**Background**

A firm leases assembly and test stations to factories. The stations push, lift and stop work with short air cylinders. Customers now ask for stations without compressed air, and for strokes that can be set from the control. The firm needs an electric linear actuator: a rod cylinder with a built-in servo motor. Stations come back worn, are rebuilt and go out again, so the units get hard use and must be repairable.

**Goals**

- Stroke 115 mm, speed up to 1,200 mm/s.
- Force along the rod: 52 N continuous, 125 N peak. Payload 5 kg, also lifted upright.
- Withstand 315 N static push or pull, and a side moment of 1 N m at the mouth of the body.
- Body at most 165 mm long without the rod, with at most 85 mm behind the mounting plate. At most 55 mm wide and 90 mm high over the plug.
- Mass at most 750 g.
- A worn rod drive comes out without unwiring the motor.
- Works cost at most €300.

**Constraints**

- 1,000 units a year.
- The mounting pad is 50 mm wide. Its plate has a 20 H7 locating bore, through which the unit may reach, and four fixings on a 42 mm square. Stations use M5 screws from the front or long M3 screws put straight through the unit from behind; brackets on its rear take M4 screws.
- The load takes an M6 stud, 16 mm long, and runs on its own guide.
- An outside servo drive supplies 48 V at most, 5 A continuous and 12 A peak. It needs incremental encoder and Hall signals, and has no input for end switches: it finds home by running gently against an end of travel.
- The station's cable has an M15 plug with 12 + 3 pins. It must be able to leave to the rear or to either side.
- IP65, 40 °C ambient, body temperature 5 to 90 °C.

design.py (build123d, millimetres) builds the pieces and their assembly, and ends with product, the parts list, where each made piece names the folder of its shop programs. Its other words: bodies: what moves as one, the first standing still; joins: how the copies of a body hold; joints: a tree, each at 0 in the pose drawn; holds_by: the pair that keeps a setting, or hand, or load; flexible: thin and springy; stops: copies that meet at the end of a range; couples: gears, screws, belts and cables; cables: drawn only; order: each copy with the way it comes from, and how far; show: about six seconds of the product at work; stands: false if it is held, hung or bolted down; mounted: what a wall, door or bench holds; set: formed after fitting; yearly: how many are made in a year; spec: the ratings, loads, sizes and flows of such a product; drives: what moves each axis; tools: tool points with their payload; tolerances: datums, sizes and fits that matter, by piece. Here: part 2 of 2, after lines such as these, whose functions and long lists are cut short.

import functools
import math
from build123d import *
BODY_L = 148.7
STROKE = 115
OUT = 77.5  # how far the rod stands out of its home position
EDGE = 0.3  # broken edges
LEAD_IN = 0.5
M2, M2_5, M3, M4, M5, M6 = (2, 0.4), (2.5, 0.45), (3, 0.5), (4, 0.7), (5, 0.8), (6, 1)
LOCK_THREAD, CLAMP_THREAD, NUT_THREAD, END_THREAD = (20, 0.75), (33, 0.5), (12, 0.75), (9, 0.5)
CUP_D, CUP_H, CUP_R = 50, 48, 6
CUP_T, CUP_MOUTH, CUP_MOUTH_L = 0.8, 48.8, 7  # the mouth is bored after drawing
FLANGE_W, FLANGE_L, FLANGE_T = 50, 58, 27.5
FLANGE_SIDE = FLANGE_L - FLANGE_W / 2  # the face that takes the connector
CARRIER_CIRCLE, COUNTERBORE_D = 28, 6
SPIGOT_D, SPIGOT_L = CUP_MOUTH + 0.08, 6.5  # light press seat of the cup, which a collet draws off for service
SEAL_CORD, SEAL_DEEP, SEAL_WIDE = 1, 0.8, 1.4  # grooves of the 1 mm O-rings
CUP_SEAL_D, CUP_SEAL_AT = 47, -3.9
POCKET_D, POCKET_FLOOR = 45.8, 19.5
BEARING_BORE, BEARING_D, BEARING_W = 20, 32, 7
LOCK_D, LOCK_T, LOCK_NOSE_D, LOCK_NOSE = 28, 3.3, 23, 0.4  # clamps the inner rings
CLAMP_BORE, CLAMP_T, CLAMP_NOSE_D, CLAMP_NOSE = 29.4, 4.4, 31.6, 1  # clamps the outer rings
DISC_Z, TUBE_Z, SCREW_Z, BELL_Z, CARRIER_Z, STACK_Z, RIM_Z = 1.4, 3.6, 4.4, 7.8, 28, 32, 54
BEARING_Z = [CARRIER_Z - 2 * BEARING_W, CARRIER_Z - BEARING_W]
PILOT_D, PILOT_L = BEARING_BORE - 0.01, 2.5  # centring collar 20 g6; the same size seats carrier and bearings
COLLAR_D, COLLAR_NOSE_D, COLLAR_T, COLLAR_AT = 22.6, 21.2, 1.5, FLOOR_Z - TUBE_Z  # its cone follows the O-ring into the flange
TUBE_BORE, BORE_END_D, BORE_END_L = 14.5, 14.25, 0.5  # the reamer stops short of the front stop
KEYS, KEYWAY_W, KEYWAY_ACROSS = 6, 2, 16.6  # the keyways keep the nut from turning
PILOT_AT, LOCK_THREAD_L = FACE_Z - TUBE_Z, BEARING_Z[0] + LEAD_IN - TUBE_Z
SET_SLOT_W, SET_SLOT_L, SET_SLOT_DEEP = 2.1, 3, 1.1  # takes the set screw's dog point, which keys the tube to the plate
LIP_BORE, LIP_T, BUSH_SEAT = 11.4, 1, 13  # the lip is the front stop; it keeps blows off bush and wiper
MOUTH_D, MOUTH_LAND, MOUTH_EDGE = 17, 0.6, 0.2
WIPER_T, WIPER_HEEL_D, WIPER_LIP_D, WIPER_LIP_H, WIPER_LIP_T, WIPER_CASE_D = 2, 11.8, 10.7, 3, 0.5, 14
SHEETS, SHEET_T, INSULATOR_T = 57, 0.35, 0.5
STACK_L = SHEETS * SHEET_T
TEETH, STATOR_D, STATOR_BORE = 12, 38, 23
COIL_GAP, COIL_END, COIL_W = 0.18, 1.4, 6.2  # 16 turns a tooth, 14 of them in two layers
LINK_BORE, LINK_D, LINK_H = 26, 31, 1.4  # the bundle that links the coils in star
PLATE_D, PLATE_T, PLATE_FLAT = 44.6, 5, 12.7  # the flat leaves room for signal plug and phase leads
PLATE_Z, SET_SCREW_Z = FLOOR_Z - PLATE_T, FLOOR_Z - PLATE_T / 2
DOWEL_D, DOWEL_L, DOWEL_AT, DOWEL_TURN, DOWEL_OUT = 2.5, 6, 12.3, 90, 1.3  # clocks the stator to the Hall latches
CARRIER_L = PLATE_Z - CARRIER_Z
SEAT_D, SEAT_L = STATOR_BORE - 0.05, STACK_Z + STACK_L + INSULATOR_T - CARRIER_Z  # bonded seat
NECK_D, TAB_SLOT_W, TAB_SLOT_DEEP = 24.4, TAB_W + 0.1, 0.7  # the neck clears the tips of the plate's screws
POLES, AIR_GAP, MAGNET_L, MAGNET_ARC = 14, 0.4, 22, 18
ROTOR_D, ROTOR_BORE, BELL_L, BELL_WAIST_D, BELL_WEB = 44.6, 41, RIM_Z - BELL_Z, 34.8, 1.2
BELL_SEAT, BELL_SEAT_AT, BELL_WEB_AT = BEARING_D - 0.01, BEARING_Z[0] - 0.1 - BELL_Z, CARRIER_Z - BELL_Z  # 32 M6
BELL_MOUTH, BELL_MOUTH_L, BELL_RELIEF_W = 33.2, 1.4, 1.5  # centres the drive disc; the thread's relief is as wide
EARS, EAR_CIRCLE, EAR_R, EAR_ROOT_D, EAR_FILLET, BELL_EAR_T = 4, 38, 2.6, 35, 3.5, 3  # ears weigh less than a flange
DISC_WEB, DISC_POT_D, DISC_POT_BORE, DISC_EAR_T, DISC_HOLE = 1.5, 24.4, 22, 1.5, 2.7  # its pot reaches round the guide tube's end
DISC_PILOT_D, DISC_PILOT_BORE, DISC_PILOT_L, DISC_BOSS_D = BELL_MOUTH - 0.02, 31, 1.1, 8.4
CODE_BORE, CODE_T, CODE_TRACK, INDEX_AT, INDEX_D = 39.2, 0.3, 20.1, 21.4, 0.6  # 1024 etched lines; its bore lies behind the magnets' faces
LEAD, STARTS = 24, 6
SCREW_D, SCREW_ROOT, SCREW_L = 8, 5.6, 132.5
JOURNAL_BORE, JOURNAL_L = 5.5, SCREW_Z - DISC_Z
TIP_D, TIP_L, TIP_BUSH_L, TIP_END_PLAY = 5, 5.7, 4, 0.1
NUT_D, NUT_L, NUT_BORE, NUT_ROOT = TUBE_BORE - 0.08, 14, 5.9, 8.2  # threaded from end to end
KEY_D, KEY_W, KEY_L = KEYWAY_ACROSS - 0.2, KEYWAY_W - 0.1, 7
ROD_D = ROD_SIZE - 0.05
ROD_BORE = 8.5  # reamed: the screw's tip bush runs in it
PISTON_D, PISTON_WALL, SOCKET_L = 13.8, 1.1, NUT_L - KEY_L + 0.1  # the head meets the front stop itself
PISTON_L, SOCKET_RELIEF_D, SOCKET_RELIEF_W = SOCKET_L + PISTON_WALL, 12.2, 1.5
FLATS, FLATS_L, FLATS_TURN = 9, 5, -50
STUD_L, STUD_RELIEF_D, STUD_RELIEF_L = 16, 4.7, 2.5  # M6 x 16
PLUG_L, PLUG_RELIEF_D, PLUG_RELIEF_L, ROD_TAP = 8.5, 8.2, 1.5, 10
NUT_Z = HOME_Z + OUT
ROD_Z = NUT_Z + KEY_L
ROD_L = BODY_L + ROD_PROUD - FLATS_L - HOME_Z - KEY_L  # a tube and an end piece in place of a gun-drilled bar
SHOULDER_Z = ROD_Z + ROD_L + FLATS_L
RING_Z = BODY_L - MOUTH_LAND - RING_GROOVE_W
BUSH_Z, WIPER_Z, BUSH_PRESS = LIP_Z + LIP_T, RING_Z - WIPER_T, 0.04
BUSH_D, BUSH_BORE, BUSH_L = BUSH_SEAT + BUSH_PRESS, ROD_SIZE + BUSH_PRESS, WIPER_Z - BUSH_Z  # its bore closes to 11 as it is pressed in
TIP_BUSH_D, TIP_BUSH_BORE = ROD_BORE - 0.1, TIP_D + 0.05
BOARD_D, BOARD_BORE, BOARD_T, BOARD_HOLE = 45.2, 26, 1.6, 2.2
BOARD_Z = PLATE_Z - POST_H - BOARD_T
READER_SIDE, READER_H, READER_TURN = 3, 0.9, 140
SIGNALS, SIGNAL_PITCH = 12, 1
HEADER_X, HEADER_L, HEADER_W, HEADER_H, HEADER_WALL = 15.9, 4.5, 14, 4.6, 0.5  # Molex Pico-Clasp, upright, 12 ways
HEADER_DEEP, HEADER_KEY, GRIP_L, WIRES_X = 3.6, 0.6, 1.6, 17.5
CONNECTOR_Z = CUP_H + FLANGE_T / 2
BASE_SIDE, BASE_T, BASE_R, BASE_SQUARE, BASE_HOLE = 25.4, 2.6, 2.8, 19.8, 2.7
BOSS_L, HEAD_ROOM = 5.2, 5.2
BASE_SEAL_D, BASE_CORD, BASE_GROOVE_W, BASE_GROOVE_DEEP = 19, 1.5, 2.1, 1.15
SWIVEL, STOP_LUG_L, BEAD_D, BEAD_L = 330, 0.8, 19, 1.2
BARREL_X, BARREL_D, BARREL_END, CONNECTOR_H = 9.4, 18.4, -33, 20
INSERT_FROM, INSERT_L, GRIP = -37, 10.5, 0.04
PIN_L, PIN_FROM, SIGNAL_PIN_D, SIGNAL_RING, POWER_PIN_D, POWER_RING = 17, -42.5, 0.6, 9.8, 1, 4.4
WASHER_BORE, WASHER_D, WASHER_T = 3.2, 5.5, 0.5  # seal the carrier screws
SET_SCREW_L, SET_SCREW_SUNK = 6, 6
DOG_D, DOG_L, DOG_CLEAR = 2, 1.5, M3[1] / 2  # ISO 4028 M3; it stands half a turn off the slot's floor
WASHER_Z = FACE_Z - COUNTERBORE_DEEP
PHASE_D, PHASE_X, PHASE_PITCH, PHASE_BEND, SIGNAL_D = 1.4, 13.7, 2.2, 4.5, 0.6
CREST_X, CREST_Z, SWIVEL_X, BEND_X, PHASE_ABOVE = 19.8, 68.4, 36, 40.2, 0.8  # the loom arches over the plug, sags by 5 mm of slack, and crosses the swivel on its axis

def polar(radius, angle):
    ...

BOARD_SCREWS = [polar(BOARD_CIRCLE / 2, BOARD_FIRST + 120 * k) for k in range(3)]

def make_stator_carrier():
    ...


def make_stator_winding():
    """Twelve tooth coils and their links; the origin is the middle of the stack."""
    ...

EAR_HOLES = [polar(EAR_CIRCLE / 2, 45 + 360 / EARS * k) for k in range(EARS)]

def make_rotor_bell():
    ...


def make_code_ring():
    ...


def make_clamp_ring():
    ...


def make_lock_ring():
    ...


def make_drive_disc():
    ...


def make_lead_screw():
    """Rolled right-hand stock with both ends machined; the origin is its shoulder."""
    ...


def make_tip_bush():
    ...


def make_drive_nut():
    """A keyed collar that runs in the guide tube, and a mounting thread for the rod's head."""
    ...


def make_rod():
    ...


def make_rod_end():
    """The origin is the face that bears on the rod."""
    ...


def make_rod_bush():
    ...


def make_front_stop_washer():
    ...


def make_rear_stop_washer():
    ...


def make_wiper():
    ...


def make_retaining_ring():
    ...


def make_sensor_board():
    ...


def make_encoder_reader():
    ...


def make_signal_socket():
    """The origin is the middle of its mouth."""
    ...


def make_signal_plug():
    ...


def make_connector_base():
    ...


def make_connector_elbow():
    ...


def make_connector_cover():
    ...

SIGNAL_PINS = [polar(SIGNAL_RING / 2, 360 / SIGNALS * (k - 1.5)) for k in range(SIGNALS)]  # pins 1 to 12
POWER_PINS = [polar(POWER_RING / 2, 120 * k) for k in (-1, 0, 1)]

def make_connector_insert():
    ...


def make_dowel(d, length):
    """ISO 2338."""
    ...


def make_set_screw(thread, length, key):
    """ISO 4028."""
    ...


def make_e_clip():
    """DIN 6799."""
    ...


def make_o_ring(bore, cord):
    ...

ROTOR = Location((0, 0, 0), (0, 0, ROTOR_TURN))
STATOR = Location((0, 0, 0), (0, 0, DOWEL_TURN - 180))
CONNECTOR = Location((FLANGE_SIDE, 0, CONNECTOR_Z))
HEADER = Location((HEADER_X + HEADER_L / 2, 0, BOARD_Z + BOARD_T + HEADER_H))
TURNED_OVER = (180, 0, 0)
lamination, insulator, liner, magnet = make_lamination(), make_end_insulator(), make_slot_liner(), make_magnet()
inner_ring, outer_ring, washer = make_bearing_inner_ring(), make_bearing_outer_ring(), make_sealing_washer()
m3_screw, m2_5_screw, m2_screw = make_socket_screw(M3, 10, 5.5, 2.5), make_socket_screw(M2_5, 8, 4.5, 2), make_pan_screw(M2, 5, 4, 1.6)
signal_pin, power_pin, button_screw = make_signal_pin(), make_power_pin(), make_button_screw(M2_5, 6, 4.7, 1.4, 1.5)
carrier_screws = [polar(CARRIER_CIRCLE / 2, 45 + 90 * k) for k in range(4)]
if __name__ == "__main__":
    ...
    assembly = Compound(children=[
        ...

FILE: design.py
        Location((*polar(DOWEL_AT, DOWEL_TURN), PLATE_Z - DOWEL_OUT)) * make_dowel(DOWEL_D, DOWEL_L),  # Dowel-1
        STATOR * Location((0, 0, CARRIER_Z)) * make_stator_carrier(),  # Stator carrier-1
        Location((0, SET_SLOT_DEEP - DOG_CLEAR - PILOT_D / 2 - SET_SCREW_L, SET_SCREW_Z), (90, 0, 0)) * make_set_screw(M3, SET_SCREW_L, 1.5),  # Set screw-1
        *[Location((x, y, WASHER_Z)) * washer for x, y in carrier_screws],  # Sealing washer
        *[Location((x, y, WASHER_Z + WASHER_T)) * m3_screw for x, y in carrier_screws],  # Carrier screw
        *[STATOR * Location((0, 0, STACK_Z + k * SHEET_T)) * lamination for k in range(SHEETS)],  # Stator lamination
        *[STATOR * Location((0, 0, z)) * insulator for z in (STACK_Z - INSULATOR_T, STACK_Z + STACK_L)],  # End insulator
        *[Location((0, 0, STACK_Z - INSULATOR_T), (0, 0, 360 / TEETH * k)) * liner for k in range(TEETH)],  # Slot liner
        Location((0, 0, STACK_Z + STACK_L / 2)) * make_stator_winding(),  # Stator winding-1
        Location((0, 0, BOARD_Z)) * make_sensor_board(),  # Sensor board-1
        *[Location((x, y, BOARD_Z), TURNED_OVER) * m2_screw for x, y in BOARD_SCREWS],  # Board screw
        Location((*polar(CODE_TRACK, READER_TURN), BOARD_Z), (0, 0, READER_TURN)) * make_encoder_reader(),  # Encoder reader-1
        HEADER * make_signal_socket(),  # Signal socket-1
        HEADER * make_signal_plug(),  # Signal plug-1
        *[Location((0, 0, z)) * inner_ring for z in BEARING_Z],  # Bearing inner ring
        *[Location((0, 0, z)) * outer_ring for z in BEARING_Z],  # Bearing outer ring
        Location((0, 0, BEARING_Z[0] - LOCK_T)) * make_lock_ring(),  # Lock ring-1
        ROTOR * Location((0, 0, BEARING_Z[0] - CLAMP_T)) * make_clamp_ring(),  # Clamp ring-1
        ROTOR * Location((0, 0, BELL_Z)) * make_rotor_bell(),  # Rotor bell-1
        *[ROTOR * Location((0, 0, RIM_Z - MAGNET_L), (0, 0, 360 / POLES * k)) * magnet for k in range(0, POLES, 2)],  # North rotor magnet
        *[ROTOR * Location((0, 0, RIM_Z - MAGNET_L), (0, 0, 360 / POLES * k)) * magnet for k in range(1, POLES, 2)],  # South rotor magnet
        ROTOR * Location((0, 0, RIM_Z)) * make_code_ring(),  # Encoder code ring-1
        ROTOR * Location((0, 0, DISC_Z)) * make_drive_disc(),  # Drive disc-1
        *[ROTOR * Location((x, y, BELL_Z - DISC_EAR_T), TURNED_OVER) * button_screw for x, y in EAR_HOLES],  # Disc screw
        ROTOR * Location((0, 0, SCREW_Z)) * make_lead_screw(),  # Lead screw-1
        Location((0, 0, SCREW_Z + SCREW_L)) * make_tip_bush(),  # Tip bush-1
        Location((0, 0, SCREW_Z + SCREW_L + TIP_BUSH_L + TIP_END_PLAY)) * make_e_clip(),  # Tip clip-1
        Location((0, 0, DISC_Z + DISC_WEB)) * make_rear_stop_washer(),  # Rear stop washer-1
        Location((0, 0, NUT_Z)) * make_drive_nut(),  # Drive nut-1
        Location((0, 0, ROD_Z + PISTON_L)) * make_front_stop_washer(),  # Front stop washer-1
        Location((0, 0, ROD_Z)) * make_rod(),  # Rod-1
        Location((0, 0, ROD_Z + ROD_L), (0, 0, FLATS_TURN)) * make_rod_end(),  # Rod end-1
        Location((0, 0, BUSH_Z)) * make_rod_bush(),  # Rod bush-1
        Location((0, 0, WIPER_Z)) * make_wiper(),  # Wiper-1
        Location((0, 0, RING_Z)) * make_retaining_ring(),  # Retaining ring-1
        CONNECTOR * make_connector_base(),  # Connector base-1
        CONNECTOR * Location((BASE_GROOVE_DEEP / 2, 0, 0), (0, 90, 0)) * make_o_ring(BASE_SEAL_D, BASE_CORD),  # Connector O-ring-1
        *[CONNECTOR * Location((BASE_T, y * BASE_SQUARE / 2, z * BASE_SQUARE / 2), (0, 90, 0)) * m2_5_screw for y in (-1, 1) for z in (-1, 1)],  # Connector screw
        CONNECTOR * make_connector_elbow(),  # Connector elbow-1
        CONNECTOR * make_connector_cover(),  # Connector cover-1
        CONNECTOR * Location((BARREL_X, 0, INSERT_FROM)) * make_connector_insert(),  # Connector insert-1
        *[CONNECTOR * Location((BARREL_X + x, y, PIN_FROM)) * signal_pin for x, y in SIGNAL_PINS],  # Signal pin
        *[CONNECTOR * Location((BARREL_X + x, y, PIN_FROM)) * power_pin for x, y in POWER_PINS],  # Power pin
    ])


def copies(piece, count):
    return [f"{piece}-{k + 1}" for k in range(count)]


def thread(size, male, start, end):
    return {"male": male, "d": size[0], "pitch": size[1], "from": [0, 0, start], "to": [0, 0, end]}


def put(names, way=None, travel=None, **more):
    return {"put": [names] if isinstance(names, str) else names, **({"from": way, "travel": travel} if way else {}), **more}


def loom(inside, crest_y, sag_y, swivel_y, pin):
    """The way that all wires share, from the crest over the plug to a pin of the receptacle; inside: how far a wire lies under the phase leads."""
    level, down = CONNECTOR_Z + PHASE_ABOVE, BEND_X + PHASE_BEND - inside
    return [["frame", [CREST_X, crest_y, CREST_Z - inside], OUTWARD], ["frame", [CREST_X + PHASE_BEND - inside, (crest_y + sag_y) / 2, CREST_Z - PHASE_BEND], REARWARD],
            ["frame", [CREST_X + 2 * PHASE_BEND, sag_y, CREST_Z - 2 * PHASE_BEND - inside], OUTWARD], ["frame", [SWIVEL_X, swivel_y, level - inside], OUTWARD],
            ["connector", [BEND_X, swivel_y, level - inside], OUTWARD], ["connector", [down, swivel_y, level - PHASE_BEND], REARWARD],
            ["connector", [down, pin[1], CONNECTOR_Z - 16], REARWARD], ["connector", [FLANGE_SIDE + BARREL_X + pin[0], pin[1], CONNECTOR_Z + PIN_FROM + PIN_L], REARWARD]]


def phase_lead(k, colour):
    """From the winding's links through the board's notch to a power pin."""
    y, bundled, start = (k - 1) * PHASE_PITCH, (k - 1) * PHASE_D, STACK_Z + STACK_L + INSULATOR_T + COIL_END + LINK_H - EDGE
    return {"d": PHASE_D, "finish": f"{colour} plastic", "through": [
        ["frame", [PHASE_X, y, start], FORWARD], ["frame", [PHASE_X, y, CREST_Z - PHASE_BEND], FORWARD], ["frame", [PHASE_X + PHASE_BEND, y, CREST_Z], OUTWARD],
        *loom(0, y, bundled, bundled, POWER_PINS[k])]}


def signal_wire(k, pin, colour):
    """From the board's plug to a signal pin; the wires close up into two layers under the phase leads."""
    place = k - (SIGNALS - 1) / 2
    return {"d": SIGNAL_D, "finish": f"{colour} plastic", "through": [
        ["frame", [WIRES_X, place * SIGNAL_PITCH, BOARD_Z + BOARD_T + HEADER_H + GRIP_L], FORWARD],
        *loom((PHASE_D + SIGNAL_D) / 2 + k % 2 * SIGNAL_D, place * SIGNAL_PITCH, place * SIGNAL_D, place * SIGNAL_D / 2, SIGNAL_PINS[pin - 1])]}


FORWARD, REARWARD, OUTWARD = [0, 0, 1], [0, 0, -1], [1, 0, 0]
LAMINATIONS, LINERS = copies("Stator lamination", SHEETS), copies("Slot liner", TEETH)
MAGNETS = copies("North rotor magnet", POLES // 2) + copies("South rotor magnet", POLES // 2)
PINS = copies("Signal pin", SIGNALS) + copies("Power pin", 3)
STACK = ["End insulator-1", *LAMINATIONS, "End insulator-2"]
RECEPTACLE = "rotatable angled receptacle M15, 12 + 3 pins, 63 V 14 A, IP67, with friction swivel"
NICKEL_ZINC = {"material": "zinc", "finish": "nickel"}
SCREW_SET = "high-helix lead screw set 8 x 24, 6 starts: rolled screw with machined ends, and its keyed thread-mount nut of bearing polymer for 150 C"
BEARING_PAIR = "angular contact ball bearing 71804, 20 x 32 x 7, 25 degrees, shielded, 3.9 kN, one of a pair matched back to back with light preload"
ARC_MAGNET = "arc magnet NdFeB N42SH, 41 x 38.8 x 22, 18 degrees, magnetised radially"

product = {
    "name": "Electric linear actuator: servo rod cylinder, 115 mm stroke",
    "yearly": 1000,
    "pieces": {
        "Flange": {"folder": "flange", "material": "aluminium 6061-T6", "finish": "aluminium"},
        "Cup": {"folder": "cup", "material": "stainless steel 304", "finish": "brushed stainless steel"},
        "Guide tube": {"folder": "guide_tube", "material": "aluminium 6061-T6", "finish": "aluminium", "threads": [thread(LOCK_THREAD, True, 0, LOCK_THREAD_L)]},
        "Carrier plate": {"folder": "carrier_plate", "material": "aluminium 6061-T6", "finish": "aluminium"},
        "Stator carrier": {"folder": "stator_carrier", "material": "aluminium 6061-T6", "finish": "aluminium"},
        "Stator lamination": {"folder": "stator_lamination", "material": "electrical steel M270-35A", "finish": "steel"},
        "End insulator": {"folder": "end_insulator", "material": "PET", "finish": "white plastic"},
        "Rotor bell": {"folder": "rotor_bell", "material": "mild steel S235", "finish": "zinc steel",
                       "threads": [thread(CLAMP_THREAD, False, BELL_MOUTH_L, BELL_SEAT_AT - BELL_RELIEF_W)]},
        "Clamp ring": {"folder": "clamp_ring", "material": "aluminium 7075-T6", "finish": "aluminium", "threads": [thread(CLAMP_THREAD, True, 0, CLAMP_T - CLAMP_NOSE)]},
        "Lock ring": {"folder": "lock_ring", "material": "free-cutting steel 11SMnPb30", "finish": "blackened steel", "threads": [thread(LOCK_THREAD, False, 0, LOCK_T)]},
        "Drive disc": {"folder": "drive_disc", "material": "stainless steel 304", "finish": "stainless steel"},
        "Rod": {"folder": "rod", "material": "stainless steel 304", "finish": "polished stainless steel", "set": True,
                "threads": [thread(NUT_THREAD, False, 0, SOCKET_L - SOCKET_RELIEF_W), thread(END_THREAD, False, ROD_L - ROD_TAP, ROD_L)]},
        "Rod end": {"folder": "rod_end", "material": "stainless steel 303", "finish": "polished stainless steel",
                    "threads": [thread(END_THREAD, True, -PLUG_L, -PLUG_RELIEF_L), thread(M6, True, FLATS_L + STUD_RELIEF_L, FLATS_L + STUD_L)]},
        "Rod bush": {"folder": "rod_bush", "material": "acetal (POM)", "finish": "#e6dca8 plastic"},  # the PTFE-filled bearing grade
        "Tip bush": {"folder": "tip_bush", "material": "acetal (POM)", "finish": "#e6dca8 plastic"},  # the PTFE-filled bearing grade
        "Front stop washer": {"folder": "front_stop_washer", "material": "TPU", "finish": "black rubber"},  # 95 Shore A
        "Rear stop washer": {"folder": "rear_stop_washer", "material": "TPU", "finish": "black rubber"},  # 95 Shore A
        "Sensor board": {"folder": "sensor_board", "material": "FR4", "finish": "green plastic"},
        "Stator winding": {"bought": "enamelled copper wire 0.5, class 180, as a three-phase motor winding 48 V 5 A: 12 coils of 16 turns in star",
                           "material": "copper", "finish": "copper", "grams": 20},
        "Slot liner": {"bought": "formed slot insulation, aramid paper 0.13, class 180, cut to 21", "material": "aramid paper", "finish": "#e8dcb0 plastic", "grams": 0.04},
        "North rotor magnet": {"bought": f"{ARC_MAGNET}, north inside, marked", "material": "neodymium", "finish": "nickel", "grams": 1.14},
        "South rotor magnet": {"bought": f"{ARC_MAGNET}, south inside", "material": "neodymium", "finish": "nickel", "grams": 1.14},
        "Encoder code ring": {"bought": "reflective encoder code ring 44.6 x 39.2, 1024 lines and index, photo-etched", "material": "stainless steel 304", "finish": "chrome", "grams": 0.85},
        "Encoder reader": {"bought": "reflective optical encoder chip 3 x 3, A, B and index, 5 V 30 mA, to 115 C", "material": "epoxy", "finish": "black plastic", "grams": 0.03},
        "Lead screw": {"bought": SCREW_SET, "material": "stainless steel 304", "finish": "stainless steel", "grams": 40},
        "Drive nut": {"bought": SCREW_SET, "material": "bearing polymer", "finish": "#e6dca8 plastic", "grams": 2.1, "threads": [thread(NUT_THREAD, True, KEY_L, NUT_L)]},
        "Bearing inner ring": {"bought": BEARING_PAIR, "material": "bearing steel 100Cr6", "finish": "steel", "grams": 8},  # each ring with half of the balls
        "Bearing outer ring": {"bought": BEARING_PAIR, "material": "bearing steel 100Cr6", "finish": "steel", "grams": 10},
        "Wiper": {"bought": "rod wiper 11 x 17 x 2 / 3, polyurethane lip in a steel case", "material": "TPU", "finish": "dark grey rubber", "grams": 0.6},
        "Retaining ring": {"bought": "flat wire bore snap ring 17 x 0.5, groove 17.6 x 0.6", "material": "spring steel", "finish": "blackened steel", "grams": 0.3, "flexible": True},
        "Signal socket": {"bought": "Molex Pico-Clasp upright header 501331-1207, 12 ways, 50 V 1 A, to 105 C", "material": "PA6", "finish": "white plastic", "grams": 0.3},
        "Signal plug": {"bought": "Molex Pico-Clasp crimp plug 501330-1200 with latch, 12 ways, 50 V 1 A, to 105 C", "material": "PBT-GF30", "finish": "white plastic", "grams": 0.2},
        "Connector base": {"bought": RECEPTACLE, **NICKEL_ZINC, "grams": 9},
        "Connector elbow": {"bought": RECEPTACLE, **NICKEL_ZINC, "grams": 16},
        "Connector cover": {"bought": RECEPTACLE, **NICKEL_ZINC, "grams": 26},
        "Connector insert": {"bought": RECEPTACLE, "material": "PBT-GF30", "finish": "black plastic", "grams": 2},
        "Signal pin": {"bought": RECEPTACLE, "material": "brass C360", "finish": "gold", "grams": 0.05},
        "Power pin": {"bought": RECEPTACLE, "material": "brass C360", "finish": "gold", "grams": 0.12},
        "Label": {"bought": "self-adhesive polyester label 40 x 12.5", "material": "PET", "finish": "white plastic", "grams": 0.07},
        "Cup O-ring": {"bought": "ORING 47x1", "material": "rubber NBR"},
        "Tube O-ring": {"bought": "ORING 20x1", "material": "rubber NBR"},
        "Connector O-ring": {"bought": "ORING 19x1.5", "material": "rubber NBR"},
        "Sealing washer": {"bought": "flat sealing ring 3.2 x 5.5 x 0.5, soft aluminium, for M3", "material": "aluminium 1050-H14", "finish": "aluminium", "grams": 0.02},
        "Carrier screw": {"bought": "ISO4762 M3x10", "material": "stainless steel 304", "finish": "stainless steel"},
        "Connector screw": {"bought": "ISO4762 M2.5x8", "material": "stainless steel 304", "finish": "stainless steel"},
        "Disc screw": {"bought": "ISO7380 M2.5x6", "material": "stainless steel 304", "finish": "stainless steel"},
        "Board screw": {"bought": "ISO7045 M2x5"},
        "Set screw": {"bought": "hexagon socket set screw with dog point, ISO 4028 M3 x 6, 45H", "material": "alloy steel 42CrMo4", "finish": "blackened steel", "grams": 0.2,
                      "threads": [thread(M3, True, 0, DOG_L - SET_SCREW_L)]},
        "Tip clip": {"bought": "DIN6799 3.2"},
        "Dowel": {"bought": "ISO2338 2.5x6"},
    },
    "bodies": {
        "frame": ["Flange-1"],
        "rod": ["Drive nut-1", "Front stop washer-1", "Rod-1", "Rod end-1"],
        "rotor": ["Rotor bell-1", *MAGNETS, "Encoder code ring-1", *copies("Bearing outer ring", 2), "Clamp ring-1", "Drive disc-1", *copies("Disc screw", EARS),
                  "Lead screw-1", "Tip bush-1", "Tip clip-1", "Rear stop washer-1"],
        "connector": ["Connector elbow-1", "Connector cover-1", "Connector insert-1", *PINS],
    },
    "joins": [
        ["Cup-1", "Flange-1", "press"], ["Label-1", "Flange-1", "glue"], ["Dowel-1", "Carrier plate-1", "press"],
        ["Rod bush-1", "Guide tube-1", "press"], ["Wiper-1", "Guide tube-1", "press"], ["Retaining ring-1", "Guide tube-1", "snap"],
        *[[a, b, "glue"] for a, b in zip(STACK, STACK[1:])], *[[sheet, "Stator carrier-1", "glue"] for sheet in LAMINATIONS],
        *[["Stator winding-1", insulator, "tie"] for insulator in copies("End insulator", 2)],  # wound on and varnished
        *[[liner, "End insulator-1", "glue"] for liner in LINERS],  # by the winding's varnish
        ["Encoder reader-1", "Sensor board-1", "solder"], ["Signal socket-1", "Sensor board-1", "solder"], ["Signal plug-1", "Signal socket-1", "press"],  # the plug's latch
        *[[ring, "Rotor bell-1", "press"] for ring in copies("Bearing outer ring", 2)],
        *[[magnet, "Rotor bell-1", "glue"] for magnet in MAGNETS], ["Encoder code ring-1", "Rotor bell-1", "glue"],
        ["Lead screw-1", "Drive disc-1", "weld"], ["Tip clip-1", "Lead screw-1", "snap"], ["Rod-1", "Drive nut-1", "stake"],
        ["Rear stop washer-1", "Drive disc-1", "press"], ["Front stop washer-1", "Rod-1", "press"],
        ["Connector cover-1", "Connector elbow-1", "snap"], *[[part, "Connector insert-1", "press"] for part in ("Connector cover-1", *PINS)],  # insert and pins clip in
    ],
    "joints": [
        {"name": "stroke", "type": "slide", "on": "frame", "moves": "rod", "at": [0, 0, BUSH_Z], "axis": FORWARD, "range": [-OUT, STROKE - OUT]},
        {"name": "rotor", "type": "hinge", "on": "frame", "moves": "rotor", "at": [0, 0, BEARING_Z[1]], "axis": FORWARD},
        {"name": "connector swivel", "type": "hinge", "on": "frame", "moves": "connector", "at": [FLANGE_SIDE + BOSS_L, 0, CONNECTOR_Z], "axis": OUTWARD,
         "range": [-SWIVEL / 2, SWIVEL / 2], "holds_by": ["Connector base-1", "Connector elbow-1"]},  # by the receptacle's own seal and friction ring
    ],
    "stops": [  # the rod's two washers meet their faces an overtravel past the rated stroke
        {"joint": "stroke", "at": -OUT, "between": ["Drive nut-1", "Rear stop washer-1"]},
        {"joint": "stroke", "at": STROKE - OUT, "between": ["Front stop washer-1", "Guide tube-1"]},
        *[{"joint": "connector swivel", "at": way * SWIVEL / 2, "between": ["Connector elbow-1", "Connector base-1"]} for way in (-1, 1)],
    ],
    "couples": [{"follows": "rotor", "drive": "stroke", "ratio": -360 / LEAD, "starts": STARTS, "between": ["Lead screw-1", "Drive nut-1"]}],
    # 62.5 mN m/A through the greased 24 mm lead, at 64% with keys, wiper and bearings: 52 N at 5 A, 125 N at 12 A; 3,025 rpm at 24 V.
    # 5 A lasts on a metal mount of 1.7 K/W, 3 A in still air; there is no temperature pin, so the drive limits heating from the current.
    "drives": [{"joint": "stroke", "by": ["Stator winding-1", "Rotor bell-1"], "rated": 52, "peak": 125, "speed": 1200, "brake": False}],
    # The payload acts along the rod and rides on the machine's own guide; the rod takes side moments to 1 N m.
    # Without power the screw runs back, so an upright or hanging load needs the machine's brake or stop.
    "tools": [{"on": "Rod end-1", "at": [0, 0, SHOULDER_Z], "payload_kg": 5}],
    # Motor rail: three phases from the outside servo drive, 24 to 48 V, 5 A lasting and 12 A peak, on pins A, B and C;
    #   three 0.75 mm2 PTFE leads reach the winding. The drive's safe torque-off is the stop circuit; there is no brake.
    # Sensor rail: 5 V, 150 mA from the same drive, on pins 1, 2 and 12, through the board's plug and resettable fuse to encoder reader, line driver and Hall latches.
    # Encoder: A, B and index as RS-422 pairs on pins 3 to 8. Hall latches: pins 9 to 11. All go to the drive's feedback input.
    "cables": [
        *[phase_lead(k, colour) for k, colour in enumerate(("brown", "black", "grey"))],
        *[signal_wire(k, *wire) for k, wire in enumerate(((10, "violet"), (9, "orange"), (11, "black"), (12, "white"), (1, "brown"), (2, "white"),
                                                          (3, "green"), (4, "yellow"), (6, "pink"), (5, "grey"), (8, "red"), (7, "blue")))],
    ],
    # All screws, the lock ring, the clamp ring and the rod end go in with thread lock, which also seals the rod's bore.
    # The set screw is a key: it is run in until it touches and backed off half a turn, so that it leaves the nut's bore round. The lock ring clamps tube and plate.
    # Jigs space the magnets, north and south in turn, and centre the code ring. Screw, keys and bushes are greased; the stator carrier goes on with heat paste.
    # The rotor slides on over a 20 mm mandrel that is plugged into the guide tube. The welded screw is straightened to 0.1 of run-out at its tip.
    # The motor is wired in the open. Its loom, with the pins crimped on, is drawn through the side bore as the flange goes on; the pins then latch in the keyed insert.
    # Disc, screw, nut and rod are one spare part, which comes out to the rear.
    "order": [
        put("Guide tube-1"),
        put("Rod bush-1", FORWARD, 12),
        put("Carrier plate-1", REARWARD, 68),
        put("Dowel-1", REARWARD, 66),
        put("Set screw-1", [0, -1, 0], 16),
        {"group": "board", "steps": [put("Sensor board-1"), put("Encoder reader-1", REARWARD, 5), put("Signal socket-1", FORWARD, 5)]},
        put("@board", REARWARD, 62),
        put(copies("Board screw", 3), REARWARD, 25),
        put("Signal plug-1", FORWARD, 10),
        {"group": "stator", "steps": [put(STACK[0]), *[put(sheet, FORWARD, 5) for sheet in STACK[1:]], put(LINERS, FORWARD, 24),
                                      put("Stator winding-1", in_place="wound"), put("Stator carrier-1", FORWARD, 30)]},
        put("@stator", REARWARD, 62),
        {"group": "rotor", "steps": [put("Rotor bell-1"), put(["Bearing inner ring-2", "Bearing outer ring-2"], REARWARD, 24),
                                     put(["Bearing inner ring-1", "Bearing outer ring-1"], REARWARD, 16), put("Clamp ring-1", REARWARD, 10),
                                     put(MAGNETS, FORWARD, 26), put("Encoder code ring-1", FORWARD, 5)]},
        put("@rotor", REARWARD, 54),
        put("Lock ring-1", REARWARD, 14),
        put("Tube O-ring-1", FORWARD, 85),
        put("Flange-1", FORWARD, 112),
        put(copies("Sealing washer", 4), FORWARD, 10),
        put(copies("Carrier screw", 4), FORWARD, 20),
        {"group": "screw drive", "steps": [put("Drive disc-1"), put("Lead screw-1", FORWARD, 12), put("Rear stop washer-1", FORWARD, 142),
                                           put("Drive nut-1", FORWARD, 62, lead=LEAD, at=[0, 0, 0]), put("Tip bush-1", FORWARD, 8), put("Tip clip-1", [-1, 0, 0], 8),
                                           put("Rod-1", path=[[0, 0, NUT_L - KEY_L], [0, 0, 50]], lead=NUT_THREAD[1], at=[0, 0, 0]),
                                           put("Front stop washer-1", FORWARD, 136), put("Rod end-1", FORWARD, 12)]},
        put("@screw drive", REARWARD, 252),
        put(copies("Disc screw", EARS), REARWARD, 12),
        put("Wiper-1", FORWARD, 110),
        put("Retaining ring-1", FORWARD, 108),
        put("Connector O-ring-1", OUTWARD, 5),
        put(["Connector base-1", "Connector elbow-1"], OUTWARD, 10),
        put(copies("Connector screw", 4), OUTWARD, 28),
        put(["Connector cover-1", "Connector insert-1", *PINS], OUTWARD, 25),
        put("Cup O-ring-1", REARWARD, 50),
        put("Cup-1", REARWARD, 52),
        put("Label-1", [0, -1, 0], 5),
    ],
    "show": [
        {"move": {"stroke": -OUT}, "seconds": 1},
        {"move": {"stroke": STROKE - OUT}, "seconds": 1.2},
        {"move": {"stroke": -OUT}, "seconds": 1.2},
        {"move": {"stroke": -OUT + 45}, "seconds": 0.6},
        {"move": {"stroke": STROKE - OUT}, "seconds": 1},
        {"move": {"stroke": 0}, "seconds": 1},
    ],
    "tolerances": {
        "Guide tube": {"general": "ISO 2768-mK", "datums": [[(COLLAR_D + PILOT_D) / 4, 0, COLLAR_AT], [PILOT_D / 2, 0, PILOT_AT]],
                       "features": [*[{"at": [PILOT_D / 2, 0, z], "size": [-0.01, 0.003], "ra": 0.8} for z in (CARRIER_Z - TUBE_Z, PILOT_AT)],  # 20 g6
                                    {"at": [0, TUBE_BORE / 2, PILOT_AT], "size": "H7", "ra": 0.8},
                                    {"at": [0, BUSH_SEAT / 2, BUSH_Z + BUSH_L / 2 - TUBE_Z], "size": "H7", "position": 0.04},
                                    {"at": [0, MOUTH_D / 2, WIPER_Z + WIPER_T / 2 - TUBE_Z], "size": "H8"},
                                    *[{"at": [(TUBE_BORE + KEYWAY_ACROSS) / 4, way * KEYWAY_W / 2, PILOT_AT], "place": 0.025} for way in (-1, 1)]]},
        "Flange": {"general": "ISO 2768-mK", "datums": [[0, CARRIER_CIRCLE / 2, POCKET_FLOOR], [BEARING_BORE / 2, 0, FLANGE_T - 1]],
                   "features": [*[{"at": [SPIGOT_D / 2, 0, z], "size": [-0.014, 0.014]} for z in (-1, CUP_SEAL_AT - SEAL_WIDE)],
                                {"at": [BEARING_BORE / 2, 0, FLANGE_T - 1], "size": "H7"},
                                {"at": [CUP_MOUTH / 2 - SEAL_DEEP, 0, CUP_SEAL_AT], "size": "JS9", "ra": 1.6},
                                {"at": [BEARING_BORE / 2 + SEAL_DEEP, 0, POCKET_FLOOR + COLLAR_T + SEAL_WIDE / 2], "size": "JS9", "ra": 1.6}]},
        "Cup": {"features": [{"at": [CUP_MOUTH / 2, 0, CUP_H - CUP_MOUTH_L / 2], "size": "JS8"}]},  # a mean diameter: the thin rim takes the spigot's roundness
        "Carrier plate": {"general": "ISO 2768-mK", "datums": [[-CARRIER_CIRCLE / 2, 0, PLATE_T], [BEARING_BORE / 2, 0, PLATE_T / 2]],
                          "features": [{"at": [BEARING_BORE / 2, 0, PLATE_T / 2], "size": "H7"}]},
        "Stator carrier": {"general": "ISO 2768-mK", "datums": [[(BEARING_BORE + NECK_D) / 4, 0, CARRIER_L], [BEARING_BORE / 2, 0, SEAT_L]],
                           "features": [{"at": [BEARING_BORE / 2, 0, SEAT_L], "size": "H7"}, {"at": [SEAT_D / 2, 0, SEAT_L / 2], "size": "js8"}]},

        "Rotor bell": {"general": "ISO 2768-mK", "datums": [[*polar(EAR_CIRCLE / 2 + EAR_R - LEAD_IN, 45), 0], [BELL_SEAT / 2, 0, BELL_WEB_AT - BEARING_W]],
                       "features": [{"at": [BELL_SEAT / 2, 0, BELL_WEB_AT - BEARING_W], "size": "JS6", "ra": 0.8},  # 32 M6
                                    {"at": [BELL_MOUTH / 2, 0, BELL_MOUTH_L / 2], "size": "H7", "position": 0.02},
                                    {"at": [ROTOR_BORE / 2, 0, BELL_L - MAGNET_L / 2], "size": "H8", "position": 0.05}]},
        "Drive disc": {"general": "ISO 2768-mK", "datums": [[(DISC_PILOT_D + EAR_ROOT_D) / 4, 0, BELL_Z - DISC_Z], [DISC_PILOT_D / 2, 0, BELL_Z - DISC_Z + EDGE]],
                       "features": [{"at": [DISC_PILOT_D / 2, 0, BELL_Z - DISC_Z + EDGE], "size": "js7"},
                                    {"at": [JOURNAL_BORE / 2, 0, JOURNAL_L / 2], "size": "H7", "position": 0.02}]},
        "Rod": {"general": "ISO 2768-mK", "datums": [[(NUT_THREAD[0] + PISTON_D) / 4, 0, 0], [ROD_D / 2, 0, ROD_L / 2]],
                "features": [{"at": [ROD_D / 2, 0, ROD_L / 2], "size": "js7", "ra": 0.4}, {"at": [ROD_BORE / 2, 0, ROD_L / 2], "size": "H8", "ra": 0.8}]},
        "Rod bush": {"features": [{"at": [d / 2, 0, BUSH_L / 2], "size": "JS8"} for d in (BUSH_D, BUSH_BORE)]},
        "Tip bush": {"features": [{"at": [d / 2, 0, TIP_BUSH_L / 2], "size": "JS9"} for d in (TIP_BUSH_D, TIP_BUSH_BORE)]},
    },
    "stands": False,
    "mounted": ["Flange-1"],
    "spec": {
        "size": [78, 50, None], "grams": 640, "volts": 48, "ip": 65, "ambient": 40, "celsius": [5, 90], "rpm": 3025,
        "mates": [["Flange-1", "holes 42"], ["Rod end-1", "M6"]],
        "loads": [{"on": "Rod end-1", "newtons": 315, "way": way, "at": [0, 0, SHOULDER_Z]} for way in (FORWARD, REARWARD)]
                 + [{"on": "Rod end-1", "newtons": round(1000 / (SHOULDER_Z - BODY_L)), "way": OUTWARD, "at": [0, 0, SHOULDER_Z]}],  # 1 N m at the tube's mouth
    },
}
